We need a six-axis collaborative robot arm for machine tending and palletising in small factories. It will sell through dealers who also do the repairs, so they must be able to swap one joint with hand tools. It carries 16 kg, with the load's centre up to 50 mm from the tool flange, at any pose. Reach is 960 mm, from the shoulder axis to the last joint's axis. Count on 500 a year. It's a mid-priced machine: cost matters, but not ahead of accuracy and safety.

It should repeat within ±0.05 mm and turn at 100°/s or more at base and shoulder, 150 at the elbow and 200 in the wrist. Every joint needs a full turn either way, except the elbow, where 140° will do. Two people must be able to lift it, so keep it under 42 kg. IP54, and no cables on the outside. It must hold its load when power fails, and someone must be able to free a trapped person with the motor supply dead. Our separate control box gives 48 V: 600 W in steady work and 30 A at peak.

It stands on our 250 mm square plate, with four M12 bolts and two 6 mm dowels on a 190 mm circle, the dowels 11° from the bolts. Grippers fit an ISO 9409-1-50-4-M6 flange and plug into two six-pole M8 sockets, with 1 A at 24 V between them. Near the tool we want a hand-guiding button and a status light seen from all sides. We're a machine builder with our own machining shop. Our boring head stops at 100 mm, we can't grind aluminium, and big tooling bills won't pay back at this volume.

**Design reasoning**

**What the shoulder has to hold**

The shoulder decides the arm, so I start there. I set 438 mm from shoulder to elbow, 402 mm from elbow to wrist and 120 mm of wrist offset, which makes 960 mm. That isn't the worst lever, though. The tool face stands 103 mm off the last offset and the load 50 mm beyond it, so the wrist can point the load outward by √(120² + 153²) = 194 mm. The lever is then 840 + 194 = 1,034 mm, and the payload asks 16 × 9.81 × 1.034 = 162 Nm. I estimate the parts beyond the shoulder at 17.3 kg with their centre 0.66 m out, another 112 Nm. The shoulder must hold about 274 Nm for as long as the operator likes.

The same sum at the elbow gives 94 + 41, about 135 Nm, and at the first wrist joint about 33 Nm.

One joint size throughout would be the simplest to stock. But a shoulder-size joint weighs about 8.6 kg, against 5 kg for one that suits the elbow and 2.9 kg for the wrist. Using it everywhere adds about 21 kg, breaks the 42 kg limit and puts some 160 Nm more on the shoulder. Six different sizes would mean six sets of patterns for 500 arms. I settle on three: large for base and shoulder, medium for the elbow, small for the three wrist joints.

The upper arm runs 178 mm beside the base axis, and a hollow elbow link brings the forearm back to 12 mm. The plain tubes then pass each other with 80 mm between them. With both in one plane the elbow would stop when they met.

**Gear, motor and brake on one axis**

At 960 mm, one arcminute of backlash is 0.28 mm, so an ordinary planetary gear is out. I buy strain-wave gears with crossed-roller output bearings: size 32 at 121:1, size 25 at 101:1 and size 20 at 101:1. Their limits for average torque are 281, 140 and 64 Nm.

Frameless motors give 3.5, 2.1 and 0.95 Nm. At 70% through gear and seals the large one delivers 3.5 × 121 × 0.7 = 296 Nm, so the gear is the limit. Its rotor is 84 mm across in a stator 20 mm long, and the rated torque asks 16 kPa of the air gap, modest for a closed motor. The elbow's 54 mm rotor works at about 22 kPa with the full load held level. That is my tightest motor, and it relies on its winding thermistor.

Spring-applied brakes sit on the motor shafts, where the gear multiplies them: 5 × 121 = 605 Nm at the shoulder, 303 at the elbow and 101 in the wrist.

Each housing is also its motor's case. The large stator is 0.10 mm over its 115 mm seat. Warmed by 60 K, aluminium outgrows steel there by 11 × 10⁻⁶ × 115 × 60 = 0.076 mm, and with the seat held to JS7, 0.10 − 0.018 − 0.076 = 0.006 mm is left. The stator's own tolerance comes off that, so a warm grip isn't shown: the tolerance must be agreed with the maker and the torque it holds worked out, or the fit made tighter. A housing that warm burns a hand, and the winding's thermistor can't feel it. So each joint has a temperature sensor glued to its brake plate, which is screwed to the housing right behind the stator. By it the controller rests the joint before the housing is too hot to touch; that may shorten the hold at shoulder and elbow under full load. How much warmer the housing's outside gets than the sensor is to be tested.

Every joint has two absolute magnetic encoders, one on the motor shaft and one on a cable tube that turns with the output. The output ring has 19 bits, or 0.012 mm at 960 mm, so it sees gear wind-up that a motor encoder can't.

**Three wires instead of forty-eight**

With the drives in the control box, the base joint would pass the wires of all six joints, since its own motor turns with the arm: 18 motor leads, twelve encoder cables, six brake cables and twelve thermistor cables. That is about 146 mm² of copper and jacket in a 14 mm bush of 154 mm², too full to twist. I put a drive board under each joint's cap instead. Two power wires and one cable for bus, stop lines and control supply then link the boards, and fill 13% of that bush. Grommets and ties grip the links, so twist doesn't reach the plugs.

Motor and control supplies are separate. A stop cuts the motor rail, and either stop line drops the gate drivers and the brake coil on every board without the controller. Controllers and encoders stay awake. A button on each board opens its brake from the control rail. To reach it, someone must prise off the cap and support the arm, and with the mains off the control box needs a battery.

**Shapes that 500 arms can pay for**

Housings, base and elbow link are A356 sand castings, machined where they fit something. Die-casting tools would not pay at 500 to 1,500 of a size. Cored housing walls are 7 mm, and each barrel runs into its neck in one smooth blend, which suits a single core.

The arm tubes are turned from thick 6061 extrusion with their flared ends in one piece, so there is no weld to straighten. The upper tube is 98 mm outside and 90 mm inside. The shoulder's 459 Nm peak gives 459,000 / 26,700 = 17 MPa in its plain length; it is sized for stiffness.

Output flanges are turned from 7075, motor shafts from 42CrMo4 with ground bearing seats. Caps are moulded in PC-ABS, and their hooks save screws. The only other injection tool is for the light ring.

All links join by one kind of seam: a spigot in a recess, a dowel to clock it, and radial countersunk screws under a stretched silicone ring. An axial flange would need room for a driver beside the barrel. The threads lie 0.1 mm nearer the shoulder than the countersinks, so the cones pull the faces tight. At the shoulder tube, 16 M5 screws on a 55 mm radius see at most 2 × 459 / (16 × 0.055) = 1,040 N each, about 73 MPa in shear. The forearm's twelve M4 carry less but are stressed more, at the elbow's peak: 2 × 204 / (12 × 0.04) = 850 N, about 97 MPa.

The shop's limits bite at the gear seats. The 142 and 110 mm seats and the 115 mm stator seat are beyond the boring head, so an end mill finishes them. The gear has only 0.015 mm of play, so I expect to gauge every seat and recut a share. One cut too wide is scrap, so trial housings must first show that the mill can hold it.

**Putting it together, and apart**

The stator is shrunk into the housing at 130 °C, and the shaft with its rotor follows from the back. The gear, seals and output flange go in from the front; brake, temperature sensor, encoders and board from the back. Finished joints are then stacked from the base upward, with the wires fed through each seam. The drive boards' plugs, the gaskets and the caps come last.

To swap a joint, a dealer prises off the caps, unplugs the links, cuts their ties, rolls back two rings and takes out the radial screws. A 3 mm key between housing and flange sets the new joint's zero.

**Against the brief**

The model still lacks two things that the arm needs: the check on angle, speed and force that works without the controller, and the brake release from outside the cap that lets the arm sink slowly.

- Payload: not shown yet. The sums give 274 of 281 Nm at the shoulder and 135 of 140 at the elbow. The margins are thin and the masses estimated, so the parts must be weighed; if they are too heavy, the links must get lighter or the gears larger. How long the shoulder's and elbow's motors can hold the full load level is to be tested, and the gear bearings' tilting load is to be confirmed with the supplier.
- Reach: met, 960 mm.
- Speed: designed for 120, 180 and 225°/s. At 120°/s the large motor's back voltage is 39 V of the 48. To be tested under load.
- Repeatability and IP54: to be tested. Lip seals, O-rings and foam gaskets close the joints, seams and caps.
- Mass: about 37 kg, an estimate to be weighed.
- Turning range: met, except at the shoulder and the first wrist joint. The shoulder's drive can make the full turn, but the arm meets whatever carries the plate first. Can the buyer accept a shoulder that stops there? The first wrist joint makes its turn only as long as the tool doesn't point at the forearm, which the buyer must answer too. The wires' life in twist is to be tested. There are no hard stops; the controller limits every joint, and stops the elbow near 160°, before the forearm meets the base joint. A fault there could crush someone, so before release the arm needs a check on angle, speed and force that can stop it without the controller. Safety against such a fault is missed: to be worked out are the second processor that reads encoders and motor currents, the limits it keeps, and how far the arm runs on after it drops a stop line.
- Supply: lifting the full load at full stretch and 100°/s takes 274 × 1.75 / 0.7 = 685 W at the shoulder alone. The 30 A peak covers that, but 600 W steady doesn't, so the controller averages the draw and slows a long lift to stay within it. The control rail takes 48 × 1.4 = 67 W from the same box, but the motor rail is planned for the whole 600 W and 30 A; its limits must come down to 533 W and 28.6 A. Typical draw is to be tested.
- Holding without power: met, with more than twice the static load at every joint. Freeing a person: missed, as it takes the battery, a blade for the cap and hands to hold the arm up. Before the arm is sold, each brake must open from outside the cap without tools, by a release that a knock can't work, and the arm must then sink slowly enough to be pushed off whoever is under it. To be worked out are a sealed way through the cap to the brake, and what slows the arm once the brake is open.
- Cables inside: met; only the supply plug at the base and the gripper's own leads show.
- Plate: met, the base is 220 mm across, with the bolt and dowel holes asked for.
- Tool end: flange, two M8 sockets, button and light ring are there. A 1.5 A converter feeds sockets and light together; 1 A at the sockets is to be tested.
- Joint swap with hand tools: met by the seams.
- Cost: not costed. Whether four cap tools, the light ring's and the silicone rings' moulds pay back at 500 a year is to be worked out from quotes.

design.py (build123d, millimetres) builds the pieces and their assembly, and ends with product, the parts list, where each made piece names the folder of its shop programs. Its other words: bodies: what moves as one, the first standing still; joins: how the copies of a body hold; joints: a tree, each at 0 in the pose drawn; couples: gears, screws, belts and cables; cables: drawn only; order: each copy with the way it comes from, and how far; show: about six seconds of the product at work; stands: false if it is held, hung or bolted down; mounted: what a wall, door or bench holds; yearly: how many are made in a year; spec: the ratings, loads, sizes and flows of such a product; drives: what moves each axis; tools: tool points with their payload; unit: two parts of one bought reducer or screw; tolerances: datums, sizes and fits that matter, by piece. Part 1 of 3:

FILE: design.py
"""Six-axis collaborative arm: 16 kg payload, 960 mm reach."""

import math
from collections import defaultdict
from functools import cache

from build123d import *


# ---------------------------------------------------------------- sizes

UPPER_ARM, FOREARM = 438, 402
ARM_LEAN, FOREARM_RISE = 43, 42

WALL, NECK_WALL = 7, 6  # of the castings, which come from the foundry in T6 and impregnated
FIT, SEAM_FIT = 0.05, 0.1  # off the diameter of a pilot, and of a seam's spigot
GEAR_FIT, CLOSE_FIT = 0.015, 0.01  # play of the gear's pilot, and of bearings and shaft nose: the cam runs within 0.018 of the gear's axis
BOND, SHAFT_PRESS = 0.03, 0.01  # play of what sits in retaining compound, and oversize of a ground bearing seat (k5)
LEAD_IN = 0.5  # chamfer on seats and spigots
BREAK = 0.4  # chamfer on the cut edges that a hand meets
SLIDE, BAND = 1, 2  # thickness of a seam's slide ring, and of its green band
BAND_STRETCH = 1  # a band is moulded so much under its seat's radius
SEAM_CORD, SEAM_CORNER = 1, 1.4  # a seam's O-ring, and the chamfer that squeezes it by 18%
CORD, CORD_GROOVE, CORD_DEPTH = 1.5, 2, 1.2  # O-rings in a face, squeezed by 20%
SEAM_WALL, SEAM_DRAW = 4, 0.1  # under a seam's screw heads, and how much nearer the shoulder their threads lie than their countersinks
RIM_LAND, RIM_DEPTH, RIM_LEAD = 4, 4.5, 30  # the counterbore that takes a cap, and the angle of its lead-in
HOOK_ANGLES = (46, 134, 212, 328)  # uneven, so that a cap that is turned round finds no pockets
HOOK_POCKET, HOOK_POCKET_OUT, HOOK_POCKET_DEPTH = 20, 0.1, 11.5  # a hook's pocket: width, how far it lies outside the counterbore, and depth
SNAP_AT, SNAP_WIDTH, SNAP_DEPTH = 8, 2, 0.7  # the groove in it
HOOK_WIDTH, HOOK_GAP, BARB, BARB_RAKE, HOOK_TAPER = 12, 1.5, 0.5, 35, 0.25  # a hook is strained by 1.1%, and four hold 120 N against the gasket's 35
PRY_WIDTH, PRY_H, PRY_IN = 8, 1.5, 2.2  # notch for a blade on the neck's side of a cap, outside the gasket's seal
CAP_WALL, CAP_SPIGOT, CAP_SKIRT, CAP_PLAY, CAP_INSET = 2.5, 1.3, 4, 0.15, 1
GASKET, GASKET_FITTED = 1.5, 1  # soft silicone foam, squeezed by a third at 20 kPa
MARK_D, MARK_DEPTH, MARK_WAY = 3.5, 2, 12  # the dimple beside a neck, and the drill's way to it
KEY, KEY_DEPTH, KEY_IN = 3, 1.5, 1  # a setting key lies in a housing's slot and a groove of its output flange at the joint's zero
WEB, WEB_LIP, PILOT = 6, 2, 3  # between gear and motor
BEARING_BOSS, BEARING_WALL = 6, 3.5  # in front of the web
COIL_RECESS_W = 20  # the ring behind the web in which a long motor's coils end
ROTOR_RIM, ROTOR_HUB, ROTOR_WEB = 7, 4, 5  # the large rotor is a rim on a web
CLIP, CLIP_GROOVE, CLIP_DEPTH, CLIP_GAP = 1.2, 1.3, 0.7, 3  # retaining rings in front of the front motor bearing
NOSE_STEP, ABUTMENT = 0.1, 1.5  # the shaft's nose under its bearing seat, and a shoulder that touches only an inner ring
LEAD_NOTCH, LEAD_DEPTH = 14, 6.5  # way for the motor's wires
SPRING_GAP, PLATE_LIP = 1, 1.5  # behind the rear motor bearing
BRAKE_H, DISC_HUB, HUB_H, SHAFT_END = 15, 7, 15.5, 19.5  # above the brake plate
PILLAR, BRACKET, BRACKET_BOSS, BRACKET_ARM = 20, 5, 5, 8
LOBE, LOBE_OUT, POST_D, POST_X, POST_OUT = 17, 3, 4, 10, 0.7  # the bracket's lobe under the bridge and the tie posts on it, from the board's edge
TIE, TIE_W, PAD_SQUEEZE = 0.8, 2.5, 0.5  # a cable tie, and the heat pad's thickness over its gap
BOARD, GROMMET_LIP, BUSH_LIP, BUSH_LENGTH, GRIP = 1.6, 2.5, 1, 6, 0.1
RING_H, AIR_GAP, PULLER = 4, 0.5, 2.5  # an encoder ring, which is read from the side, and its threads for a puller
HEAD, HEAD_W, HEAD_H, HEAD_SCREWS, HEAD_FOOT = 16, 7, 3.5, 11, 1.4  # an encoder's read head
NOTCH_R, SINK_ROOM = 2, 1  # corners of the notches in which a seam's screw heads sit, and room for the countersink
DOWEL, DOWEL_IN, DOWEL_HOLE = 10, 6.5, 3.5  # clocks each seam
WARM_D, WARM_H = 5, 3  # a housing's temperature sensor
BRAKE_ANGLE, PILLAR_ANGLE = 90, 45  # first of each pattern

# ISO 4762 by thread: pitch, head diameter, key, clearance hole, counterbore
METRIC = {2: (0.4, 3.8, 1.5, 2.4, 4.5), 3: (0.5, 5.5, 2.5, 3.4, 6), 4: (0.7, 7, 3, 4.5, 7.5), 5: (0.8, 8.5, 4, 5.5, 9), 6: (1, 10, 5, 6.6, 11), 8: (1, 13, 6, 9, 15)}
# DIN 965 by thread: head diameter and height
SUNK = {4: (7.5, 2.2), 5: (9.2, 2.5)}

# Board sockets: length, width, height, and height with the plug in
SOCKETS = {"Power": (10.4, 5.2, 6.5, 10.5), "Motor": (12, 5.2, 6.5, 10.5), "Bus": (9, 5, 5, 7), "Signal": (10.5, 3.5, 5, 7), "Two-pole": (4.5, 3.5, 5, 7)}
POWER_PITCH, MOTOR_PITCH, POWER_PIN, MOTOR_PIN = 5, 3.5, 1.8, 1.6
PLUG_CORNER = 1.5  # so rounded, a link's plugs are 10.7 across their corners at most, and pass the wrist's bushes
BUS_D, TOOL_LEAD_D, LEAD_D, SENSOR_D, BUNDLE, BEND, NECK_BEND = 3.2, 2.4, 2, 1.2, 3.3, 3.1, 11  # cables; BEND is in diameters
COIL_R, COIL_PITCH, COIL_TURNS = 4.2, 23, 3  # the tool's lead in the last cable tube


class Seam:
    """A spigot in a recess, under a green band. The cones of its radial screws leave no play, and draw the shoulders together."""

    def __init__(self, name, d, bore, width, screw, count, dowel_d, dowel_r):
        self.name, self.r, self.bore_r, self.width = name, d / 2, bore / 2, width
        self.screw, self.count, self.dowel_d, self.dowel_r = screw, count, dowel_d, dowel_r
        self.length, self.depth = width - 1, width - 0.5
        self.screw_at = (self.depth - SINK_ROOM) / 2
        self.thread_at, self.seat_r, self.head = self.screw_at - SEAM_DRAW, self.r + SEAM_WALL, SUNK[screw[0]][0]
        self.notch_w, self.notch_h = self.head + 2 * NOTCH_R + 0.5, self.screw_at + self.head / 2 + SINK_ROOM


LARGE_SEAM = Seam("Large", 110, 92, 12, (5, 12), 16, 4, 50.5)
MEDIUM_SEAM = Seam("Medium", 104, 86, 12, (5, 12), 12, 4, 48.5)
SMALL_SEAM = Seam("Small", 80, 65, 10, (4, 12), 12, 3, 36.5)


class ArmRear:
    """The back end that base, shoulder and elbow share."""

    name = "Arm"
    tube_d, tube_bore, tube_bearing = 22, 16, ("6704", 20, 27, 4)
    shaft_bore, hub_d, hub_flats, ring_seat = 24, 34, 31, 30
    bearing, boss_d, plate = ("6807", 35, 47, 7), 53, 6
    inner_seal = (45, 52, 4)
    motor_ring_d, output_ring_d = 42, 32
    pillar_r, bracket_r = 50, 29
    board_r, board_flat, board_hole, bush_bore = 55, 46, 18, 14
    power_d, motor_d = 2.8, 2.6
    bore_row, neck_row, side_row, lane = 19, 29, 36, 51
    bus_in, bus_out = "bore bus", "neck bus"
    pad = (48, 10.5, 38.25)  # length, width, and y of the heat pad


class WristRear:
    """The back end of the three wrist joints."""

    name = "Wrist"
    tube_d, tube_bore, tube_bearing = 16, 12, ("6702", 15, 21, 4)
    shaft_bore, hub_d, hub_flats, ring_seat = 18, 24, 22, 21
    bearing, boss_d, plate = ("6805", 25, 37, 7), 42, 5.5
    inner_seal = (35, 42, 4)
    motor_ring_d, output_ring_d = 32, 26
    pillar_r, bracket_r = 36, 25
    board_r, board_flat, board_hole, bush_bore = 41, 34, 14, 11
    power_d, motor_d = 2.4, 2
    bore_row, neck_row, side_row, lane = -19, 19, 23, 39
    bus_in, bus_out = "neck bus", "bore bus"
    pad = (36, 9, 26.5)


class Joint:
    """Heights along a joint's axis, from the housing's front edge toward its cap."""

    coil_recess = mark_rise = mark_lean = 0

    def __init_subclass__(cls):
        cls.cam_end = cls.gear_at + cls.spline_h
        cls.web_at = cls.gear_at + cls.gear_h
        cls.motor_at = cls.web_at + WEB
        cls.collar_at = cls.motor_at - WEB_LIP
        cls.front_bearing_at = cls.collar_at - cls.front_bearing[3]
        cls.stack_at = cls.motor_at - cls.coil_recess + 1 + cls.winding
        cls.ledge = cls.stack_at + cls.stack + cls.winding + 1
        cls.brake_at = cls.ledge + cls.rear.plate
        cls.rear_bearing_at = cls.brake_at - PLATE_LIP - SPRING_GAP - cls.rear.bearing[3]
        cls.bracket_at = cls.brake_at + PILLAR
        cls.tube_bearing_at = cls.bracket_at + BRACKET - cls.rear.tube_bearing[3]
        cls.board_at = cls.bracket_at + BRACKET + BRACKET_BOSS
        cls.nose_screw_r = (cls.front_bearing[1] + cls.rear.shaft_bore) / 4
        cls.dish_r = cls.nose_screw_r + METRIC[cls.cam_screw[0]][1] / 2 + 0.25


class Large(Joint):
    name, seam, rear, slant = "Large", LARGE_SEAM, ArmRear, 19
    r, edge, neck_r, branch, neck, rim = 78.5, 1, 74, 76, 90, 127
    lip_r, lip, band_r, mark_at = 76.5, 5, 77.5, 82
    cap_h, cap_tilt, cap_taper, cap_crown, cap_edge, cap_lip = 16, 11.5, 13, 2.5, 7, 0  # its edge on the neck's side stands high enough for the gasket's land and the notch
    # Strain-wave gear, size 32
    ratio, gear_d, spline_d, flex_d, gear_at, gear_h, spline_h, brim = 121, 142, 110, 81, 9, 42, 15, 4
    gear_screw, gear_screw_r, gear_screws, gear_boss = (5, 35), 66, 12, 15
    flange_screw, flange_screw_r, flange_screws = (5, 30), 50, 16
    cam_screw, front_bearing, seal, relief_d = (4, 16), ("6809", 45, 58, 7), (136, 148, 7), 144
    motor_d, shrink, rotor_d, stack, winding, brake_d = 115, 0.1, 84, 20, 4.5, 90  # its rated torque asks 16 kPa of the air gap
    coil_recess = 2
    plate_r, plate_screw, plate_screw_r = 67.5, (4, 12), 62.5
    speed, rated, peak, motor_torque, motor_amps, brake_torque = 120, 281, 459, 3.5, 18.5, 5


class Medium(Joint):
    name, seam, rear, slant = "Medium", MEDIUM_SEAM, ArmRear, 17
    r, edge, neck_r, branch, neck, rim = 65, 1, 62.5, 76, 79, 123
    lip_r, lip, band_r, mark_at = 64, 3, 64, 72
    cap_h, cap_tilt, cap_taper, cap_crown, cap_edge, cap_lip = 18, 8, 8, 4, 8, 0
    # Strain-wave gear, size 25
    ratio, gear_d, spline_d, flex_d, gear_at, gear_h, spline_h, brim = 101, 110, 85, 63, 8, 34, 11, 3.5
    gear_screw, gear_screw_r, gear_screws, gear_boss = (4, 30), 51, 12, 12
    flange_screw, flange_screw_r, flange_screws = (4, 25), 38.5, 16
    cam_screw, front_bearing, seal, relief_d = (3, 12), ("6808", 40, 52, 7), (112, 122, 6), 115
    motor_d, shrink, rotor_d, stack, winding, brake_d = 90, 0.09, 54, 19, 6, 76
    plate_r, plate_screw, plate_screw_r = 55, (4, 12), 50
    speed, rated, peak, motor_torque, motor_amps, brake_torque = 180, 140, 204, 2.1, 14, 3


class Small(Joint):
    name, seam, rear, slant = "Small", SMALL_SEAM, WristRear, 20
    r, edge, neck_r, branch, neck, rim = 51, 1.5, 49.5, 52, 58, 96
    lip_r, lip, band_r, mark_at = 0, 0, 49, 0
    cap_h, cap_tilt, cap_taper, cap_crown, cap_edge, cap_lip = 29, 0, 7, 3.5, 11, 52.5
    # Strain-wave gear, size 20
    ratio, gear_d, spline_d, flex_d, gear_at, gear_h, spline_h, brim = 101, 90, 70, 51, 6, 29, 8.5, 3
    gear_screw, gear_screw_r, gear_screws, gear_boss = (3, 25), 42, 12, 12
    flange_screw, flange_screw_r, flange_screws = (3, 20), 31, 16
    cam_screw, front_bearing, seal, relief_d = (3, 10), ("6806", 30, 42, 7), (86, 94, 5), 92
    motor_d, shrink, rotor_d, stack, winding, brake_d = 70, 0.07, 41, 14, 5, 64
    plate_r, plate_screw, plate_screw_r = 43, (3, 10), 39
    speed, rated, peak, motor_torque, motor_amps, brake_torque = 225, 64, 107, 0.95, 8.5, 1


class Elbow:
    """The hollow link between the elbow's output and the forearm."""

    name, seam, slant = "Elbow", SMALL_SEAM, 15
    r, edge, neck_r, branch, neck, rim = 65, 1, 51, 78, 76, 128
    lip_r, lip, mark_at = 0, 0, 69
    mark_rise, mark_lean = 4, 50  # the dimple lies on the slope above the neck, and stands square to it
    cap_h, cap_tilt, cap_taper, cap_crown, cap_edge, cap_lip = 8, 15, 3, 0.5, 3.5, 66.5


CAP_DRAFT, CAP_LIP_H = 3, 3

# Tubes: outside, bore, then for each end the band's radius and width, the flare's length and its radius
UPPER_TUBE = dict(d=98, bore=90, length=UPPER_ARM - Large.neck - Medium.neck, ends=((LARGE_SEAM, 65.5, 16, 12, 28), (MEDIUM_SEAM, 62.5, 15, 14, 22)))
FOREARM_TUBE = dict(d=74, bore=66, length=FOREARM - Elbow.neck - Small.neck, ends=((SMALL_SEAM, 49, 9, 6, 12), (SMALL_SEAM, 49, 9, 6, 12)))
TUBE_COLLAR = 2

BASE_R, BASE_H, BASE_RIM, BASE_FLAT = 110, 53, 22, 78
BASE_BOSS_X, BASE_BOSS_TOP, BASE_BOSS_Z = 53, 42, 42
POCKET_Y, POCKET_Z, POCKET_R = 46, 20, 14
BOLT_R, BOLT_D, PIN_D, PIN_ANGLE = 95, 13.5, 6, 34  # for M12 bolts and 6 mm dowels
FOOT_X, FOOT_Y, FOOT_H = 55, 52, 1
HOLLOW_R, HOLLOW_H, COVER_R, COVER, COVER_SCREW_R, COVER_SEAL_R = 62, 42, 75, 3, 70.5, 65.75
INLET_Z, INLET_D, INLET_SCREWS, INLET_FLANGE = 27, 20, 22.6, 28  # M23 flange socket
COVER_SINK = 6.72  # for ISO 10642 M3
EARTH_X, EARTH_SPOT, EARTH_WAY = -53, 1.5, 10  # a bare patch for the earth lug

# Tool end, measured outward from the last housing's front edge
TOOL_R, TOOL_NECK_R, TOOL_BAND, LIGHT, TOOL_FACE = 49, 45, 13, 9, 44
ISO_SPIGOT, ISO_SPIGOT_H, ISO_RECESS, ISO_RECESS_H, ISO_CIRCLE, ISO_PIN, ISO_THREAD = 63, 7, 31.5, 6.5, 50, 6, 8
FITTING_Z, FITTING_SEAT, FITTING_BACK, TOOL_SOCKET_X, BUTTON_SPOT, SOCKET_SPOT = 33, 47, 17, 6, 13, 10.5  # button and M8 sockets
TOOL_FLOOR, TOOL_PILLAR, TOOL_PILLAR_R, TOOL_PILLAR_ANGLE, TOOL_BOARD_R, TOOL_ROW = 38, 22, 21, 30, 31.5, 21
WINDOW_D, WINDOW_Z = 5, 18  # light from the board's lamps
LIGHT_PLAY = 0.3  # between the light ring's sleeve and the output flange, so that the seam closes on metal
TOOL_TIP = TOOL_FACE + ISO_SPIGOT_H

X, Y, Z = Vector(1, 0, 0), Vector(0, 1, 0), Vector(0, 0, 1)
ON = (Align.CENTER, Align.CENTER, Align.MIN)
UNDER = (Align.CENTER, Align.CENTER, Align.MAX)
FLIP = Rot(180, 0, 0)


# ---------------------------------------------------------------- sketches and features

def sin(degrees):
    return math.sin(math.radians(degrees))


def cos(degrees):
    return math.cos(math.radians(degrees))


def tan(degrees):
    return math.tan(math.radians(degrees))


def frame(origin, z, x):
    return Plane(origin, x_dir=x, z_dir=z).location


def circle_of(r, count, start=0, z=0):
    """Places on a bolt circle."""
    return [Rot(0, 0, start + 360 * k / count) * Pos(r, 0, z) for k in range(count)]


def section(*corners):
    """Half of a round piece's section. A corner is (r, z), (r, z, chamfer) or (r, z, 0, fillet)."""
    with BuildSketch() as half:
        Polygon(*[c[:2] for c in corners], align=None)
        for r, z, *edge in corners:
            corner = half.vertices().sort_by_distance((r, z, 0))[0]
            if len(edge) == 1:
                chamfer(corner, edge[0])
            elif edge:
                fillet(corner, edge[1])
    return Plane.XZ * half.face()


def ring_section(inside, outside, low, high):
    return section((inside, low), (outside, low), (outside, high), (inside, high))


def oval(r, slant, z=0):
    """What a cut at that slant makes of a barrel of radius r, in the cut's own plane."""
    return Face(Wire([Edge.make_ellipse(r, r / cos(slant), Plane.XY.offset(z))]))


def tap_drill(d, depth):
    """Core diameter, and the depth to which it is drilled."""
    pitch = METRIC[d][0]
    return d - pitch, depth + 2 * pitch


@cache
def tapped_hole(d, depth):
    """A blind thread below z = 0, with the drill's point."""
    core, drilled = tap_drill(d, depth)
    return Solid.revolve(section((0, 1), (d / 2, 1), (d / 2, -depth), (core / 2, -depth), (core / 2, -drilled), (0, -drilled - core / 2 / tan(70))), 360, Axis.Z)


@cache
def sunk_hole(d, head, depth):
    return Solid.revolve(section((0, 0), (head / 2, 0), (d / 2, (d - head) / 2), (d / 2, -depth), (0, -depth)), 360, Axis.Z)


def tap(places, d, depth):
    with Locations(*places):
        add(tapped_hole(d, depth), mode=Mode.SUBTRACT)


def drill(places, d, depth):
    with Locations(*places):
        Cylinder(d / 2, depth, align=UNDER, mode=Mode.SUBTRACT)


def grip(screw, clamped):
    """Depth of thread for a screw that passes through so much."""
    return math.ceil(screw[1] - clamped + 2 * METRIC[screw[0]][0])


def radial(seam, r, z=None):
    """Places round a seam, each with its z pointing outward."""
    return [at * Rot(0, 90, 0) for at in circle_of(r, seam.count, 180 / seam.count, seam.screw_at if z is None else z)]


def spigot_section(seam):
    r = seam.r - SEAM_FIT / 2
    return section((seam.bore_r, 0), (r, 0), (r, seam.length, LEAD_IN), (seam.bore_r, seam.length))


@cache
def spigot(seam):
    """The male half of a seam, standing on z = 0."""
    with BuildPart() as part:
        revolve(spigot_section(seam), Axis.Z)
        drill(radial(seam, seam.r + 1, seam.thread_at), seam.screw[0], seam.r - seam.bore_r + 2)
        drill([Pos(seam.dowel_r, 0, seam.length)], seam.dowel_d - 0.02, DOWEL_IN + 1.5)
    return part.part


def recess_holes(seam, at, outside):
    """Notches, countersunk holes and dowel hole of a seam's female half, whose mouth lies at that place."""
    with BuildSketch(mode=Mode.PRIVATE) as notches:
        with PolarLocations(outside, seam.count, 180 / seam.count):
            RectangleRounded(2 * (outside - seam.seat_r), seam.notch_w, NOTCH_R)
    extrude(at * notches.sketch, seam.notch_h, dir=at.z_axis.direction, mode=Mode.SUBTRACT)
    with Locations(*[at * p for p in radial(seam, seam.seat_r)]):
        add(sunk_hole(METRIC[seam.screw[0]][3], seam.head, SEAM_WALL + 1), mode=Mode.SUBTRACT)
    drill([at * Pos(seam.dowel_r, 0, seam.depth) * FLIP], seam.dowel_d + 0.02, DOWEL_HOLE)


# ---------------------------------------------------------------- castings

def tee(r, neck_r, front, rim, branch, neck, slant):
    """A barrel along z that flows into a neck along y; its back is cut at a slant, high on the neck's side."""
    full, corner = 0.55, math.sqrt(0.5)
    faces, flanks = [], {1: [], -1: []}
    for way, end, rise in ((-1, front, 0), (1, rim, tan(slant))):
        for side in (1, -1):
            net = []
            for a, b in ((0, 1), (1, 1), (1, 0)):
                start = Vector(side * a * r, b * r, end + rise * b * r)
                stop = Vector(side * a * neck_r, neck, branch + way * b * neck_r)
                net.append([start, start + Z * full * (stop.Z - start.Z), stop + Y * full * (start.Y - stop.Y), stop])
            faces.append(Face.make_bezier_surface(net, [[1] * 4, [corner] * 4, [1] * 4]))
            flanks[side].append(Edge.make_bezier(*net[2]))
    faces += [Face.make_surface_from_curves(*pair) for pair in flanks.values()]
    back = Plane((0, 0, rim), x_dir=X, z_dir=(0, -tan(slant), 1))
    barrel = Solid.make_cylinder(r, rim + r, Plane.XY.offset(front)).split(back, Keep.BOTTOM)
    faces += barrel.split(Plane.XZ, Keep.TOP).faces().filter_by(GeomType.CYLINDER)
    faces += barrel.faces().filter_by(GeomType.PLANE)
    faces.append(Face(Wire.make_circle(neck_r, Plane((0, neck, branch), x_dir=Z, z_dir=Y))))
    return Solid(Shell(faces))


def rim_of(j):
    return Pos(0, 0, j.rim) * Rot(j.slant, 0, 0)


def neck_of(j):
    return frame((0, j.neck, j.branch), Y, Z)


ELBOW_FRONT = frame((0, 0, 0), -Z, Y)


@cache
def skin(j):
    with BuildPart() as part:
        add(tee(j.r, j.neck_r, j.edge, j.rim, j.branch, j.neck - j.lip, j.slant))
        Cone(j.r - j.edge, j.r, j.edge, align=ON)
        if j.lip:
            with Locations(neck_of(j)):
                add(Solid.revolve(section((0, -j.lip), (j.lip_r, -j.lip, 0, 1.2), (j.lip_r, 0), (0, 0)), 360, Axis.Z))
    return part.part


@cache
def hollow(j):
    """The room that the sand core leaves behind the motor and in the neck."""
    side = j.r / 2
    with BuildPart() as solid_part:
        revolve(section((0, 0), (j.r - 1, 0), (j.r - 1, j.web_at + j.gear_boss), (j.plate_r - 0.5, j.web_at + j.gear_boss, 0, 3), (j.plate_r - 0.5, j.ledge + PILOT), (0, j.ledge + PILOT)), Axis.Z)
        with Locations((0, side - j.r, 0)):
            Box(2 * j.r, 2 * j.r, j.ledge + PILOT, align=ON)
        with Locations((0, j.motor_d / 2 + 3, j.ledge - LEAD_DEPTH)):
            Box(LEAD_NOTCH, 20, 2 * LEAD_DEPTH, align=ON, mode=Mode.SUBTRACT)
    with BuildPart() as room:
        add(tee(j.r - WALL, j.neck_r - WALL, j.edge + WALL, j.rim, j.branch, j.neck - j.lip - NECK_WALL, j.slant))
        with Locations((0, 0, j.web_at + j.gear_boss)):
            Box(3 * j.r, 3 * j.r, j.rim, align=UNDER, mode=Mode.SUBTRACT)
        with Locations(neck_of(j)):
            Cylinder(j.seam.bore_r, j.neck - side, align=UNDER)
        add(solid_part.part, mode=Mode.SUBTRACT)
    return room.part


def mark_of(j):
    return Pos(0, j.mark_at, j.branch + j.neck_r + j.mark_rise) * Rot(-j.mark_lean, 0, 0) * Pos(0, 0, MARK_WAY)


def hook_span(j, angle, more=0):
    """The angles round the rim between which a hook stands, with so much more on each side."""
    half = math.degrees((HOOK_WIDTH / 2 + more) / (j.r - RIM_LAND))
    return angle - half, angle, angle + half


def pocket_arcs(j, deeper=0):
    """The middle lines of the hooks' pockets, in the rim's plane."""
    a, b, inward = j.r - RIM_LAND, (j.r - RIM_LAND) / cos(j.slant), HOOK_POCKET / 2 - HOOK_POCKET_OUT - deeper
    spot = lambda t: Vector(a * cos(t), b * sin(t)) - Vector(b * cos(t), a * sin(t)).normalized() * inward
    return [Edge.make_three_point_arc(*map(spot, hook_span(j, angle, HOOK_GAP))) for angle in HOOK_ANGLES]


def rim_features(j):
    """Counterbore, lead-in, pockets and snap grooves for the cap, and the dimple."""
    bore, rim, lead = j.r - RIM_LAND, rim_of(j), LEAD_IN / tan(RIM_LEAD)
    loft([rim * oval(across, j.slant, z) for across, z in ((bore + 2 * LEAD_IN, lead), (bore, -lead), (bore, -RIM_DEPTH))], ruled=True, mode=Mode.SUBTRACT)
    for deeper, top, depth in ((0, 0, HOOK_POCKET_DEPTH), (SNAP_DEPTH, -SNAP_AT, SNAP_WIDTH)):
        with BuildSketch(mode=Mode.PRIVATE) as pockets:
            for arc in pocket_arcs(j, deeper):
                SlotArc(arc, HOOK_POCKET)
        extrude(rim * Pos(0, 0, top) * pockets.sketch, depth, dir=rim.z_axis.direction * -1, mode=Mode.SUBTRACT)
    if j.mark_at:
        drill([mark_of(j)], MARK_D, MARK_WAY + MARK_DEPTH)


def bearing_lip(bearing):
    """Radius of a shoulder that touches only the outer ring."""
    return round(bearing[1] + 0.75 * (bearing[2] - bearing[1])) / 2


def bearing_seat_r(j):
    return (j.front_bearing[2] + CLOSE_FIT) / 2


def housing_bores(j):
    """From the front the seats of seal, gear and motor bearing; from the back the stator's seat and the brake plate's pilot."""
    seal_r, seal_end, gear_r = j.seal[1] / 2, j.seal[2] + 0.5, j.gear_d / 2
    pilot, lip_r, seat_r = j.web_at - 10, bearing_lip(j.front_bearing), bearing_seat_r(j)
    boss_r, boss_at, groove_r, groove_at = j.front_bearing[2] / 2 + BEARING_WALL, j.web_at - BEARING_BOSS, seat_r + CLIP_DEPTH, j.front_bearing_at - CLIP_GROOVE
    motor_r, top = j.motor_d / 2, j.ledge + PILOT
    return [(0, 0), (seal_r + LEAD_IN, 0), (seal_r, LEAD_IN), (seal_r, seal_end), (j.relief_d / 2, seal_end), (j.relief_d / 2, pilot), (gear_r + LEAD_IN, pilot), (gear_r, pilot + LEAD_IN),
            (gear_r, j.web_at), (boss_r, j.web_at), (boss_r, boss_at), (seat_r + LEAD_IN, boss_at), (seat_r, boss_at + LEAD_IN), (seat_r, groove_at), (groove_r, groove_at),
            (groove_r, j.front_bearing_at), (seat_r, j.front_bearing_at), (seat_r, j.collar_at), (lip_r, j.collar_at), (lip_r, j.motor_at),
            (motor_r - 1.5, j.motor_at), (motor_r - 1.5, j.stack_at), (motor_r, j.stack_at), (motor_r, j.ledge - LEAD_IN), (motor_r + LEAD_IN, j.ledge),
            (j.plate_r, j.ledge), (j.plate_r, top), (0, top)]


def coil_recess_r(j):
    """Its middle: it ends at the wall of the windings' room."""
    return j.motor_d / 2 - 1.5 - COIL_RECESS_W / 2


def gear_screw_places(j, z):
    return circle_of(j.gear_screw_r, j.gear_screws, 15, z)


def gear_grip(j):
    return grip(j.gear_screw, j.gear_h - j.spline_h - 1)


def plate_screw_places(j, z):
    return circle_of(j.plate_screw_r, 6, 0, z)


@cache
def make_housing(j):
    with BuildPart() as part:
        add(skin(j))
        add(hollow(j), mode=Mode.SUBTRACT)
        add(neck_of(j) * spigot(j.seam))
        revolve(section(*dict.fromkeys(housing_bores(j))), Axis.Z, mode=Mode.SUBTRACT)
        if j.coil_recess:
            revolve(ring_section(coil_recess_r(j) - COIL_RECESS_W / 2, coil_recess_r(j) + COIL_RECESS_W / 2, j.motor_at - j.coil_recess, j.motor_at), Axis.Z, mode=Mode.SUBTRACT)
        rim_features(j)
        with BuildSketch():
            SlotCenterPoint((0, j.r), (0, j.r - KEY_IN), KEY)
        extrude(amount=KEY_DEPTH, mode=Mode.SUBTRACT)
        tap([at * FLIP for at in gear_screw_places(j, j.web_at)], j.gear_screw[0], gear_grip(j))
        tap(plate_screw_places(j, j.ledge), j.plate_screw[0], grip(j.plate_screw, j.rear.plate))
    return part.part


@cache
def elbow_hollow():
    """The room in the elbow link."""
    e = Elbow
    with BuildPart() as room:
        add(tee(e.r - WALL, e.neck_r - WALL, e.edge + WALL, e.rim, e.branch, e.neck - NECK_WALL, e.slant))
        Cylinder(MEDIUM_SEAM.bore_r, 2 * WALL, align=ON)
        with Locations(neck_of(e)):
            Cylinder(e.seam.bore_r, 2 * NECK_WALL, align=UNDER)
    return room.part


@cache
def make_elbow_link():
    r = Elbow.neck_r
    shoulder_break = Solid.revolve(section((r - 2 * BREAK, BREAK), (r + BREAK, BREAK), (r + BREAK, -2 * BREAK)), 360, Axis.Z)
    with BuildPart() as part:
        add(skin(Elbow))
        add(neck_of(Elbow) * shoulder_break, mode=Mode.SUBTRACT)
        add(elbow_hollow(), mode=Mode.SUBTRACT)
        add(neck_of(Elbow) * spigot(Elbow.seam))
        add(ELBOW_FRONT * spigot(MEDIUM_SEAM))
        rim_features(Elbow)
    return part.part


@cache
def base_body(stock=0):
    """The base as it is cast: a cone, a boss across it, and the hollow for the wires."""
    seam = LARGE_SEAM
    with BuildPart() as part:
        revolve(section((0, -stock), (BASE_R + stock * tan(2), -stock), (BASE_R - BASE_RIM * tan(2), BASE_RIM), (Large.r - stock, BASE_H + stock), (0, BASE_H + stock)), Axis.Z)
        with BuildSketch(Plane.XZ):
            half = [(BASE_BOSS_X + stock, BASE_RIM), (BASE_BOSS_X + stock / 2, BASE_BOSS_Z - stock / 2), (BASE_BOSS_TOP - stock, BASE_H + stock)]
            Polygon(*half, *[(-x, z) for x, z in reversed(half)], align=None)
        extrude(amount=BASE_FLAT + 2 * stock, both=True)
        with BuildSketch(Plane.YZ):
            Polygon((-BASE_FLAT - 2 * stock, -stock), (BASE_FLAT + 2 * stock, -stock), (BASE_FLAT + stock, BASE_H + stock), (-BASE_FLAT - stock, BASE_H + stock), align=None)
        extrude(amount=2 * BASE_R, both=True, mode=Mode.INTERSECT)
        revolve(section((0, -stock), (HOLLOW_R + stock * tan(3), -stock), (HOLLOW_R - HOLLOW_H * tan(3), HOLLOW_H, 0, 3), (0, HOLLOW_H)), Axis.Z, mode=Mode.SUBTRACT)
    return part.part


BASE_TOP = Pos(0, 0, BASE_H)
INLET = frame((0, BASE_FLAT, INLET_Z), Y, X)
INLET_SCREW_PLACES = [Pos(a * INLET_SCREWS / 2, b * INLET_SCREWS / 2) for a in (1, -1) for b in (1, -1)]
COVER_AT = FOOT_H + COVER
COVER_SCREW_PLACES = [at * FLIP for at in circle_of(COVER_SCREW_R, 4, 45)]
BOLT_PLACES = circle_of(BOLT_R, 4, 45, POCKET_Z)
PIN_PLACES = [Rot(0, 0, a) * Pos(BOLT_R, 0, POCKET_Z) for a in (PIN_ANGLE, 180 - PIN_ANGLE, 180 + PIN_ANGLE, -PIN_ANGLE)]
EARTH = Pos(EARTH_X, 0, HOLLOW_H + EARTH_SPOT) * FLIP


def base_edges(body):
    """The square edges that a hand meets: round the two flats, on the rim under the foot, and round the pockets."""
    flats = [e for e in body.edges().filter_by(GeomType.LINE) if abs(abs(e.center().Y) - BASE_FLAT) < 0.01 and e.length > 2 * FOOT_H]
    rim = [e for e in body.edges().filter_by(GeomType.CIRCLE) if e.radius > BASE_FLAT + 1 and e.center().Z < BASE_RIM - 1]
    pockets = [e for e in body.edges().filter_by(GeomType.LINE, reverse=True)
               if abs(e.center().X) > BASE_BOSS_X - 0.01 and abs(e.center().Y) > POCKET_Y - 0.01 and e.center().Z > BASE_RIM]
    return flats + rim + pockets


@cache
def make_base():
    with BuildPart() as part:
        add(base_body())
        with BuildSketch(Plane.XY.offset(POCKET_Z)):
            with GridLocations(2 * BASE_BOSS_X + BASE_R, 2 * POCKET_Y + BASE_R, 2, 2):
                RectangleRounded(BASE_R, BASE_R, POCKET_R)
        extrude(amount=BASE_H, mode=Mode.SUBTRACT)
        with BuildSketch():
            Rectangle(2 * FOOT_X, 3 * BASE_R)
            Rectangle(3 * BASE_R, 2 * FOOT_Y)
        extrude(amount=FOOT_H, mode=Mode.SUBTRACT)
        chamfer(base_edges(part.part), BREAK)
        drill([BASE_TOP], 2 * LARGE_SEAM.bore_r, BASE_H)
        add(BASE_TOP * spigot(LARGE_SEAM))
        drill([FLIP], 2 * COVER_R + 0.5, COVER_AT)
        with BuildSketch(Plane.XY.offset(COVER_AT)):
            Circle(COVER_SEAL_R + CORD_GROOVE / 2)
            Circle(COVER_SEAL_R - CORD_GROOVE / 2, mode=Mode.SUBTRACT)
        extrude(amount=CORD_DEPTH, mode=Mode.SUBTRACT)
        drill(BOLT_PLACES, BOLT_D, POCKET_Z)
        drill(PIN_PLACES, PIN_D, POCKET_Z)
        tap([Pos(0, 0, COVER_AT) * at for at in COVER_SCREW_PLACES], 3, 7)
        drill([INLET], INLET_D, BASE_FLAT - HOLLOW_R + 5)
        tap([INLET * at for at in INLET_SCREW_PLACES], 3, 6)
        with BuildSketch(Plane.XY.offset(HOLLOW_H + EARTH_SPOT)):
            SlotCenterPoint((EARTH_X + EARTH_WAY, 0), (EARTH_X, 0), EARTH_WAY)
        extrude(amount=-EARTH_SPOT - 1.5, mode=Mode.SUBTRACT)
        tap([EARTH], 3, 6)
    return part.part


@cache
def make_base_cover():
    with BuildPart() as part:
        Cylinder(COVER_R, COVER, align=ON)
        with Locations(*COVER_SCREW_PLACES):
            CounterSinkHole(METRIC[3][3] / 2, COVER_SINK / 2, COVER, 90)
    return part.part


# ---------------------------------------------------------------- caps, gaskets and bands

def cap_body(j, foot, wall):
    """A leaning cone under a shallow dome, in the rim's plane: the cap's outside, or with a wall its inside."""
    tall, r = 2 * j.cap_h + 25, j.r - CAP_INSET
    low = tan(j.cap_taper + (0 if j is Elbow else j.slant))
    high, flank = tan(CAP_DRAFT / 2 if wall else CAP_DRAFT), tan(j.cap_taper)
    if wall and j is not Elbow:
        thinning = (r - foot - wall) / j.cap_h
        low, flank = low - thinning, flank - thinning / 2
    ends = [Pos(0, z * (low - high) / 2, z) * Face(Wire([Edge.make_ellipse(foot - z * flank, foot / cos(j.slant) - z * (low + high) / 2)])) for z in (-15, tall)]
    dome_r = (r - j.cap_edge) ** 2 / (2 * j.cap_crown)
    top = Rot(-j.slant, 0, 0) * Pos(0, 0, j.cap_h + j.cap_crown) * Rot(j.cap_tilt, 0, 0) * Pos(0, 0, -dome_r)
    with BuildPart() as part:
        loft(ends, ruled=True)
        add(top * Rot(90, 0, 0) * Solid.make_sphere(dome_r - wall).rotate(Axis.Z, -90), mode=Mode.INTERSECT)
        fillet(part.faces().filter_by(GeomType.SPHERE).edges(), max(j.cap_edge - wall, 1))
        split(bisect_by=Plane.XY, keep=Keep.TOP)
    return part.part


HOOK_LENGTH = HOOK_POCKET_DEPTH + GASKET_FITTED - 0.3


def hook_strips(j, more=0):
    """Where the hooks stand, seen along the cap's axis."""
    bore = j.r - RIM_LAND
    with BuildSketch(mode=Mode.PRIVATE) as strips:
        for angle in HOOK_ANGLES:
            first, _, last = (bore * cos(t) for t in hook_span(j, angle, more))
            with Locations(((first + last) / 2, math.copysign(j.r, sin(angle)))):
                Rectangle(abs(last - first), 2 * j.r - 1)
    return strips.sketch


def feather_edges(j, more, r, way):
    """A strip's side runs out flat on the hook (way -1) and on the skirt (way 1); each is cut off square where the side crosses radius r."""
    with BuildSketch(mode=Mode.PRIVATE) as ends:
        for angle in HOOK_ANGLES:
            x = max(abs((j.r - RIM_LAND) * cos(t)) for t in hook_span(j, angle, more))
            y = math.sqrt(r ** 2 - x ** 2) / cos(j.slant)
            with Locations((math.copysign(x + way * RIM_LAND / 2, cos(angle)), math.copysign(y + way * RIM_LAND, sin(angle)))):
                Rectangle(RIM_LAND, 2 * RIM_LAND)
    return ends.sketch


def hook_ends(j):
    return feather_edges(j, 0, cap_bore(j) + CAP_SPIGOT - 2 * HOOK_TAPER, -1)


@cache
def cap_spigot(j):
    """A skirt that centres the cap, and four hooks: a tapered tip leads each in, and its raked ledge lets a blade prise it off."""
    r, wall, catch = j.r - RIM_LAND - CAP_PLAY, j.r - RIM_LAND + HOOK_POCKET_OUT, -GASKET_FITTED - SNAP_AT
    steps = ((r, 0), (r, catch + (wall - r) * tan(BARB_RAKE)), (wall + BARB, catch - BARB * tan(BARB_RAKE)), (wall + BARB, catch - 0.7), (r - HOOK_TAPER, -HOOK_LENGTH))
    with BuildPart() as hooks:
        loft([oval(across, j.slant, z) for across, z in steps], ruled=True)
        extrude(hook_strips(j), -HOOK_LENGTH, mode=Mode.INTERSECT)
        extrude(hook_ends(j), -HOOK_LENGTH, mode=Mode.SUBTRACT)
    with BuildPart() as part:
        extrude(oval(r, j.slant, -CAP_SKIRT), CAP_SKIRT)
        for gaps in (hook_strips(j, HOOK_GAP), feather_edges(j, HOOK_GAP, cap_bore(j), 1)):
            extrude(gaps, -CAP_SKIRT, mode=Mode.SUBTRACT)
        add(hooks.part)
    return part.part


def pry_notch(j, reach=10):
    return Pos(0, (j.r - PRY_IN) / cos(j.slant)) * Box(PRY_WIDTH, reach, PRY_H, align=(Align.CENTER, Align.MIN, Align.MIN))


def cap_bore(j):
    return j.r - RIM_LAND - CAP_PLAY - CAP_SPIGOT


@cache
def cap_outside(j):
    with BuildPart() as part:
        add(cap_body(j, j.r - CAP_INSET, 0))
        if j.cap_lip:
            loft([oval(j.cap_lip - back, j.slant, z) for back, z in ((0, 0), (0.1, CAP_LIP_H - 1.5), (0.5, CAP_LIP_H - 0.5), (1.2, CAP_LIP_H))], ruled=True)
    return part.part


@cache
def cap_inside(j):
    with BuildPart() as part:
        add(cap_body(j, cap_bore(j) - CAP_PLAY, CAP_WALL))
        loft([oval(cap_bore(j), j.slant), oval(cap_bore(j) + HOOK_LENGTH * tan(0.5), j.slant, -HOOK_LENGTH)], ruled=True)
    return part.part


@cache
def make_cap(j):
    notch = pry_notch(j)
    with BuildPart() as part:
        add(cap_outside(j))
        add(cap_spigot(j))
        add(cap_inside(j), mode=Mode.SUBTRACT)
        add(notch, mode=Mode.SUBTRACT)
    return part.part


def gasket_radii(j):
    return j.r - 0.3, j.r - RIM_LAND


@cache
def make_gasket(j):
    outside, inside = gasket_radii(j)
    with BuildPart() as part:
        extrude(oval(outside, j.slant), GASKET)
        extrude(oval(inside, j.slant), GASKET, mode=Mode.SUBTRACT)
    return part.part


@cache
def make_band(r, width):
    """An elastic band that is stretched over a seam's screws."""
    inside = r - BAND - BAND_STRETCH
    with BuildPart() as part:
        revolve(section((inside, 0), (r, 0), (r, width), (inside, width)), Axis.Z)
    return part.part


def seam_band(j):
    return j.band_r, j.seam.width - SLIDE


def tube_band(tube, end):
    return tube["ends"][end][1:3]


TOOL_SEAM_BAND = (TOOL_R, TOOL_BAND)


def slide_section(j):
    return section((j.band_r - BAND + 0.1, 0), (j.band_r - 0.2, 0), (j.band_r - 0.2, SLIDE - 0.1), (j.band_r - BAND + 0.1, SLIDE - 0.1))


@cache
def make_slide_ring(j):
    with BuildPart() as part:
        revolve(slide_section(j), Axis.Z)
    return part.part


# ---------------------------------------------------------------- turned and milled pieces

def tube_section(tube):
    r, bore, halves = tube["d"] / 2, tube["bore"] / 2, []
    for (seam, band_r, band, flare, radius), at in zip(tube["ends"], (lambda z: z, lambda z: tube["length"] - z)):
        halves.append([(bore, at(seam.depth), LEAD_IN), (seam.r, at(seam.depth)), (seam.r, at(0), SEAM_CORNER), (band_r - BAND, at(0), 0.3), (band_r - BAND, at(band)),
                       (band_r, at(band)), (band_r, at(band + TUBE_COLLAR), 0, 2), (r, at(band + TUBE_COLLAR + flare), 0, radius)])
    return section(*halves[0], *reversed(halves[1]))


def tube_mouths(tube):
    return Pos(0, 0, 0), Pos(0, 0, tube["length"]) * FLIP


def link_tube(tube):
    with BuildPart() as part:
        revolve(tube_section(tube), Axis.Z)
        for (seam, band_r, *_), mouth in zip(tube["ends"], tube_mouths(tube)):
            recess_holes(seam, mouth, band_r - BAND)
    return part.part


@cache
def make_upper_tube():
    return link_tube(UPPER_TUBE)


@cache
def make_forearm_tube():
    return link_tube(FOREARM_TUBE)


def flange_section(j):
    seam, skirt, journal, hole = j.seam, j.band_r - BAND, j.seal[0] / 2, j.rear.tube_bearing[1] / 2
    floor, back = seam.depth - seam.width, j.gear_at + 2
    return section((hole, floor, LEAD_IN), (seam.r, floor), (seam.r, -seam.width, SEAM_CORNER), (skirt, -seam.width, 0.3), (skirt, floor), (journal, floor),
                   (journal, back, 1), (j.spline_d / 2, back, LEAD_IN), (j.spline_d / 2, j.gear_at), (hole, j.gear_at, LEAD_IN))


def flange_screw_places(j, z):
    return [at * FLIP for at in circle_of(j.flange_screw_r, j.flange_screws, 180 / j.flange_screws, z)]


def seal_groove(j):
    """Inner and outer radius, and depth, of the groove in which the wave generator's collar runs in its seal."""
    return j.dish_r - 1, j.rear.inner_seal[1] / 2, j.rear.inner_seal[2]


def key_places(j, z):
    return circle_of(j.band_r - BAND, 4, 0, z)


@cache
def make_output_flange(j):
    d, (hub, seat, depth) = j.flange_screw[0], seal_groove(j)
    with BuildPart() as part:
        revolve(flange_section(j), Axis.Z)
        revolve(section((hub, j.gear_at), (hub, j.gear_at - depth), (seat, j.gear_at - depth), (seat, j.gear_at - LEAD_IN), (seat + LEAD_IN, j.gear_at)), Axis.Z, mode=Mode.SUBTRACT)
        recess_holes(j.seam, Pos(0, 0, -j.seam.width), j.band_r - BAND)
        drill(key_places(j, 0), KEY, j.seam.width)
        drill(flange_screw_places(j, -1), METRIC[d][4], d + 1)
        drill(flange_screw_places(j, -1), METRIC[d][3], j.gear_at + 1)
    return part.part


def cable_tube_section(j):
    rear, end, shoulder = j.rear, j.bracket_at + BRACKET + RING_H, j.tube_bearing_at
    seat, journal, bore, r = (rear.tube_bearing[1] - BOND) / 2, (rear.tube_bearing[1] - CLOSE_FIT) / 2, rear.tube_bore / 2, rear.tube_d / 2
    return section((bore, 0, LEAD_IN), (seat, 0, 0.3), (seat, j.gear_at), (r, j.gear_at), (r, shoulder), (journal, shoulder), (journal, end, 0.3), (bore, end, LEAD_IN))


@cache
def make_cable_tube(j):
    with BuildPart() as part:
        revolve(cable_tube_section(j), Axis.Z)
    return part.part


def shaft_section(j, stock=0):
    """Nose, front bearing seat, collar, rotor seat, shoulder, rear bearing seat, brake hub and encoder seat."""
    rear, front, bore = j.rear, j.front_bearing[1] / 2, j.rear.shaft_bore / 2
    nose, back, rotor_at, hub_at = front - NOSE_STEP + stock, rear.bearing[1] / 2, j.stack_at - 0.5, j.rear_bearing_at + rear.bearing[3]
    over, step_at = stock + SHAFT_PRESS / 2, j.rear_bearing_at - 1
    shoulder = [(front, step_at, LEAD_IN), (back + ABUTMENT, step_at), (back + ABUTMENT, j.rear_bearing_at)] if front > back + 2 * ABUTMENT else [(front, j.rear_bearing_at, front - back - ABUTMENT)]
    return section((bore, j.cam_end, 0.3), (nose, j.cam_end, 0.3 + stock), (nose, j.front_bearing_at - CLIP_GROOVE), (front + over, j.front_bearing_at), (front + over, j.collar_at), (front + ABUTMENT, j.collar_at),
                   (front + ABUTMENT, rotor_at), (front, rotor_at), *shoulder, (back + over, j.rear_bearing_at), (back + over, hub_at - 2 * stock), (rear.hub_d / 2, hub_at + 1),
                   (rear.hub_d / 2, j.brake_at + HUB_H, 0.3), (rear.ring_seat / 2, j.brake_at + HUB_H), (rear.ring_seat / 2, j.brake_at + SHAFT_END, 0.3), (bore, j.brake_at + SHAFT_END, 0.3))


def shaft_groove_r(j):
    return j.front_bearing[1] / 2 - NOSE_STEP - CLIP_DEPTH


def cam_screw_places(j, z):
    return [at * FLIP for at in circle_of(j.nose_screw_r, 4, 45, z)]


def cam_grip(j):
    return grip(j.cam_screw, j.cam_screw[1] - 2 * j.cam_screw[0])


@cache
def make_motor_shaft(j):
    with BuildPart() as part:
        revolve(shaft_section(j), Axis.Z)
        revolve(ring_section(shaft_groove_r(j), j.front_bearing[1], j.front_bearing_at - CLIP_GROOVE, j.front_bearing_at), Axis.Z, mode=Mode.SUBTRACT)
        with Locations(*circle_of(j.rear.hub_flats / 2 + 5, 2, 0, j.brake_at + 1)):
            Box(10, j.rear.hub_d, HUB_H, align=ON, mode=Mode.SUBTRACT)
        tap(cam_screw_places(j, j.cam_end), j.cam_screw[0], cam_grip(j))
    return part.part


def plate_section(j):
    rear, r = j.rear, j.plate_r - FIT / 2
    seat, lip, boss = rear.bearing[2] / 2, bearing_lip(rear.bearing), rear.boss_d / 2
    return section((seat, j.rear_bearing_at, LEAD_IN), (boss, j.rear_bearing_at, LEAD_IN), (boss, j.ledge), (r, j.ledge, LEAD_IN), (r, j.brake_at, 0.3),
                   (lip, j.brake_at, 0.3), (lip, j.brake_at - PLATE_LIP), (seat, j.brake_at - PLATE_LIP))


def brake_screw_places(j, z):
    return circle_of(j.brake_d / 2 - 3, 3, BRAKE_ANGLE, z)


def pillar_places(rear, z):
    return circle_of(rear.pillar_r, 4, PILLAR_ANGLE, z)


@cache
def make_brake_plate(j):
    with BuildPart() as part:
        revolve(plate_section(j), Axis.Z)
        drill(plate_screw_places(j, j.brake_at), METRIC[j.plate_screw[0]][3], j.rear.plate)
        drill(brake_screw_places(j, j.brake_at) + pillar_places(j.rear, j.brake_at), 3, j.rear.plate)
    return part.part


def bracket_outline(rear):
    """A hub with four arms, and between two of them a lobe that takes the bridge's heat to the pillars."""
    corner, edge = rear.pillar_r * cos(PILLAR_ANGLE), rear.board_flat + LOBE_OUT
    with BuildSketch() as outline:
        Circle(rear.bracket_r)
        for turn in (PILLAR_ANGLE, -PILLAR_ANGLE):
            SlotCenterToCenter(2 * rear.pillar_r, BRACKET_ARM, turn)
        fillet([v for v in outline.vertices() if abs(Vector(v).length - rear.bracket_r) < 0.01 and abs(v.Y) > 1], 6)
        Polygon((0, 0), (corner, corner), (LOBE, edge), (-LOBE, edge), (-corner, corner), align=None)
    return outline.face()


def post_places(rear, z):
    return [Pos(x, rear.board_flat + POST_OUT, z) for x in (-POST_X, POST_X)]


def head_x(rear):
    """The motor's read head stands beside its ring on +x, and the output's on -x."""
    return rear.motor_ring_d / 2 + AIR_GAP + HEAD_W / 2, -(rear.output_ring_d / 2 + AIR_GAP + HEAD_W / 2)


def head_places(rear):
    """The motor's head hangs under the bracket, and the output's stands on it."""
    motor, output = head_x(rear)
    return Pos(motor, 0) * FLIP, Pos(output, 0, BRACKET) * Rot(0, 0, 180)


HEAD_HOLES = [Pos(0, y, HEAD_FOOT) for y in (HEAD_SCREWS / 2, -HEAD_SCREWS / 2)]


def head_screw_places(rear, z):
    return [Pos(x, at.position.Y, z) for x in head_x(rear) for at in HEAD_HOLES]


@cache
def make_encoder_bracket(rear):
    seat = (rear.tube_bearing[2] + CLOSE_FIT) / 2
    with BuildPart() as part:
        extrude(bracket_outline(rear), BRACKET)
        with Locations(*pillar_places(rear, BRACKET)):
            Cylinder(BRACKET_ARM / 2 - 0.5, BRACKET_BOSS, align=ON)
        with Locations(*post_places(rear, BRACKET)):
            Cylinder(POST_D / 2, BRACKET_BOSS, align=ON)
        revolve(section((0, 0), (seat, 0), (seat, BRACKET - LEAD_IN), (seat + LEAD_IN, BRACKET), (0, BRACKET)), Axis.Z, mode=Mode.SUBTRACT)
        drill(pillar_places(rear, BRACKET + BRACKET_BOSS), METRIC[3][3], BRACKET + BRACKET_BOSS)
        drill(head_screw_places(rear, BRACKET), 2, BRACKET)
    return part.part


def tool_section():
    seam = SMALL_SEAM
    neck_end = SLIDE + TOOL_BAND + LIGHT
    return section((0, -TOOL_FLOOR), (seam.bore_r, -TOOL_FLOOR), (seam.bore_r, -seam.width), (TOOL_NECK_R, -seam.width, LEAD_IN), (TOOL_NECK_R, -neck_end), (TOOL_R, -neck_end, BREAK),
                   (TOOL_R, -TOOL_FACE, 1), (ISO_SPIGOT / 2, -TOOL_FACE), (ISO_SPIGOT / 2, -TOOL_TIP, LEAD_IN), (ISO_RECESS / 2, -TOOL_TIP, LEAD_IN),
                   (ISO_RECESS / 2, ISO_RECESS_H - TOOL_TIP), (0, ISO_RECESS_H - TOOL_TIP))


TOOL_SEAM = Pos(0, 0, -SMALL_SEAM.width)
ISO_HOLES = [at * FLIP for at in circle_of(ISO_CIRCLE / 2, 4, 45, -TOOL_TIP)]
ISO_PIN_HOLE = Pos(-ISO_CIRCLE / 2, 0, -TOOL_TIP) * FLIP
BUTTON = frame((-FITTING_SEAT, 0, -FITTING_Z), -X, Y)
TOOL_SOCKETS = [frame((x, FITTING_SEAT - 1, -FITTING_Z), Y, X) for x in (TOOL_SOCKET_X, -TOOL_SOCKET_X)]
TOOL_PILLARS = circle_of(TOOL_PILLAR_R, 3, TOOL_PILLAR_ANGLE)

TOOL_BOARD_AT = TOOL_PILLAR - TOOL_FLOOR


@cache
def make_tool_end():
    with BuildPart() as part:
        revolve(tool_section(), Axis.Z)
        add(TOOL_SEAM * spigot(SMALL_SEAM))
        tap(ISO_HOLES, 6, ISO_THREAD)
        drill([ISO_PIN_HOLE], ISO_PIN, ISO_THREAD)
        tap([Pos(0, 0, -TOOL_FLOOR) * at for at in TOOL_PILLARS], 3, 6)
        drill(radial(SMALL_SEAM, TOOL_NECK_R + 1, -WINDOW_Z), WINDOW_D, TOOL_NECK_R - SMALL_SEAM.bore_r + 2)
        drill([BUTTON * Pos(0, 0, 4)], BUTTON_SPOT, 4)
        drill([at * Pos(0, 0, 4) for at in TOOL_SOCKETS], SOCKET_SPOT, 4)
        drill([BUTTON, *TOOL_SOCKETS], 8, FITTING_BACK)  # M8 x 1
    return part.part


def light_section():
    inside, step, end = TOOL_NECK_R + 0.2, -SLIDE - TOOL_BAND, -SLIDE - TOOL_BAND - LIGHT
    sleeve_end = -SMALL_SEAM.width - LIGHT_PLAY
    return section((inside, sleeve_end), (TOOL_R - BAND - 0.05, sleeve_end), (TOOL_R - BAND, step), (TOOL_R - LIGHT * tan(1), step), (TOOL_R, end), (inside + TOOL_BAND * tan(1), end))


@cache
def make_light_ring():
    with BuildPart() as part:
        revolve(light_section(), Axis.Z)
    return part.part


# ---------------------------------------------------------------- boards

def board_sockets(rear):
    """Each socket of a drive board: kind, x, y and turn."""
    return {"bore power": ("Power", -7, rear.bore_row, 0), "bore bus": ("Bus", 7, rear.bore_row, 0), "neck power": ("Power", -13, rear.neck_row, 0),
            "neck bus": ("Bus", 16.5, rear.neck_row, 0), "motor": ("Motor", 0, rear.neck_row, 0), "winding": ("Two-pole", 9.2, rear.neck_row, 90),
            "motor encoder": ("Signal", rear.side_row, 0, 90), "output encoder": ("Signal", -rear.side_row, 0, 90), "brake": ("Two-pole", rear.side_row, -9.5, 90),
            "housing": ("Two-pole", -rear.side_row, -9.5, 90)}


def sensor_place(rear, z):
    """A housing's temperature sensor stands on the brake plate, straight under its wire."""
    _, x, y, _ = board_sockets(rear)["housing"]
    return Pos(x - 7 * LEAD_D, y, z)


def drive_board_outline(rear):
    with BuildSketch() as outline:
        Circle(rear.board_r)
        with Locations((0, rear.board_flat)):
            Rectangle(2 * rear.board_flat, 3 * rear.board_r, align=(Align.CENTER, Align.MAX), mode=Mode.INTERSECT)
        Circle(rear.board_hole / 2, mode=Mode.SUBTRACT)
    return outline.face()


def pin_holes(sockets):
    for kind, x, y, turn, *_ in sockets.values():
        at = Pos(x, y, BOARD) * Rot(0, 0, turn)
        if kind == "Power":
            drill([at * Pos(k * POWER_PITCH / 2, 0) for k in (-1, 1)], POWER_PIN, BOARD)
        elif kind == "Motor":
            drill([at * Pos(k * MOTOR_PITCH, 0) for k in (-1, 0, 1)], MOTOR_PIN, BOARD)


@cache
def make_drive_board(rear):
    with BuildPart() as part:
        extrude(drive_board_outline(rear), BOARD)
        drill(pillar_places(rear, BOARD), 3.2, BOARD)
        pin_holes(board_sockets(rear))
    return part.part


# kind, x, y, turn, and 1 on the side toward the joint or -1 toward the tool
TOOL_BOARD_SOCKETS = {"link": ("Signal", 0, 0, 90, 1), "tool io": ("Signal", TOOL_SOCKET_X, TOOL_ROW, 0, -1),
                      "tool line": ("Signal", -TOOL_SOCKET_X, TOOL_ROW, 0, -1), "button": ("Two-pole", -TOOL_ROW, 0, 90, -1)}


@cache
def make_tool_board():
    with BuildPart() as part:
        Cylinder(TOOL_BOARD_R, BOARD, align=ON)
        drill([Pos(0, 0, BOARD) * at for at in TOOL_PILLARS], 3.2, BOARD)
    return part.part


# ---------------------------------------------------------------- bought pieces

@cache
def make_screw(d, length):
    _, head, key, *_ = METRIC[d]
    with BuildPart() as part:
        revolve(section((0, -length), (d / 2, -length, 0.12 * d), (d / 2, 0), (head / 2, 0), (head / 2, d, 0.1 * d), (0, d)), Axis.Z)
        with BuildSketch(Plane.XY.offset(d)):
            RegularPolygon(key / 2, 6, major_radius=False)
        extrude(amount=-0.55 * d, mode=Mode.SUBTRACT)
    return part.part


def sunk_rim(d):
    """What stands of a countersunk head above its cone."""
    head, high = SUNK[d]
    return high - (head - d) / 2


@cache
def make_seam_screw(d, length):
    head, rim = SUNK[d][0], sunk_rim(d)
    with BuildPart() as part:
        revolve(section((0, rim - length), (d / 2, rim - length, 0.12 * d), (d / 2, (d - head) / 2), (head / 2, 0), (head / 2, rim), (0, rim)), Axis.Z)
        with BuildSketch(Plane.XY.offset(rim)):
            RegularPolygon(0.45 * d, 6)
        extrude(amount=-0.35 * d, mode=Mode.SUBTRACT)
    return part.part


@cache
def make_cover_screw():
    with BuildPart() as part:
        revolve(section((0, -8), (1.5, -8, 0.3), (1.5, -1.86), (3.36, 0), (0, 0)), Axis.Z)
        with BuildSketch():
            RegularPolygon(1, 6, major_radius=False)
        extrude(amount=-1.3, mode=Mode.SUBTRACT)
    return part.part


@cache
def make_dowel(d):
    with BuildPart() as part:
        revolve(section((0, 0), (d / 2, 0, d / 10), (d / 2, DOWEL, d / 10), (0, DOWEL)), Axis.Z)
    return part.part


PILLAR_STUD, PILLAR_THREAD = 5, 10


@cache
def make_pillar(length):
    with BuildPart() as part:
        with BuildSketch():
            RegularPolygon(2.75, 6, major_radius=False)
        extrude(amount=length)
        Cylinder(1.5, PILLAR_STUD, align=UNDER)
        drill([Pos(0, 0, length)], 3, PILLAR_THREAD)
    return part.part


def race(bearing):
    return (bearing[1] + 0.32 * (bearing[2] - bearing[1])) / 2


def vee(r, middle, half):
    """A raceway, from front to back."""
    return [(r, middle - half), (r + half, middle), (r, middle + half)]


@cache
def make_inner_ring(bearing):
    _, bore, _, width = bearing
    with BuildPart() as part:
        revolve(section((bore / 2, 0, 0.2), (race(bearing), 0), *vee(race(bearing), width / 2, width / 7), (race(bearing), width), (bore / 2, width, 0.2)), Axis.Z)
    return part.part


@cache
def make_outer_ring(bearing):
    _, bore, outside, width = bearing
    inside, shield = race(bearing) + 0.05, (bore + 0.72 * (outside - bore)) / 2
    with BuildPart() as part:
        revolve(section((inside, 0.3), (shield, 0.3), (shield, 0), (outside / 2, 0, 0.2), (outside / 2, width, 0.2), (shield, width), (shield, width - 0.3), (inside, width - 0.3),
                        *reversed(vee(inside, width / 2, width / 7))), Axis.Z)
    return part.part


@cache
def make_wave_spring(rear):
    inside, outside = bearing_lip(rear.bearing), rear.bearing[2] / 2 - 0.2
    with BuildPart() as part:
        revolve(section((inside, 0), (outside, 0), (outside, SPRING_GAP), (inside, SPRING_GAP)), Axis.Z)
    return part.part


def retaining_ring(inside, outside):
    with BuildPart() as part:
        revolve(ring_section(inside, outside, -CLIP, 0), Axis.Z)
        Box(outside + 1, CLIP_GAP, CLIP, align=(Align.MIN, Align.CENTER, Align.MAX), mode=Mode.SUBTRACT)
    return part.part


@cache
def make_bore_ring(j):
    return retaining_ring(bearing_lip(j.front_bearing), bearing_seat_r(j) + CLIP_DEPTH)


@cache
def make_shaft_ring(j):
    return retaining_ring(shaft_groove_r(j), j.front_bearing[1] / 2 + ABUTMENT)


@cache
def make_lip_seal(seal):
    shaft, bore, width = seal[0] / 2, seal[1] / 2, seal[2]
    with BuildPart() as part:
        revolve(section((bore, 0), (bore, width), (bore - 1.2, width), (bore - 1.2, 1.2), (shaft + 1.6, 1.2), (shaft + 1.2, width - 1), (shaft + 0.3, width - 1),
                        (shaft - 0.1, width - 2), (shaft + 0.6, 0)), Axis.Z)
    return part.part
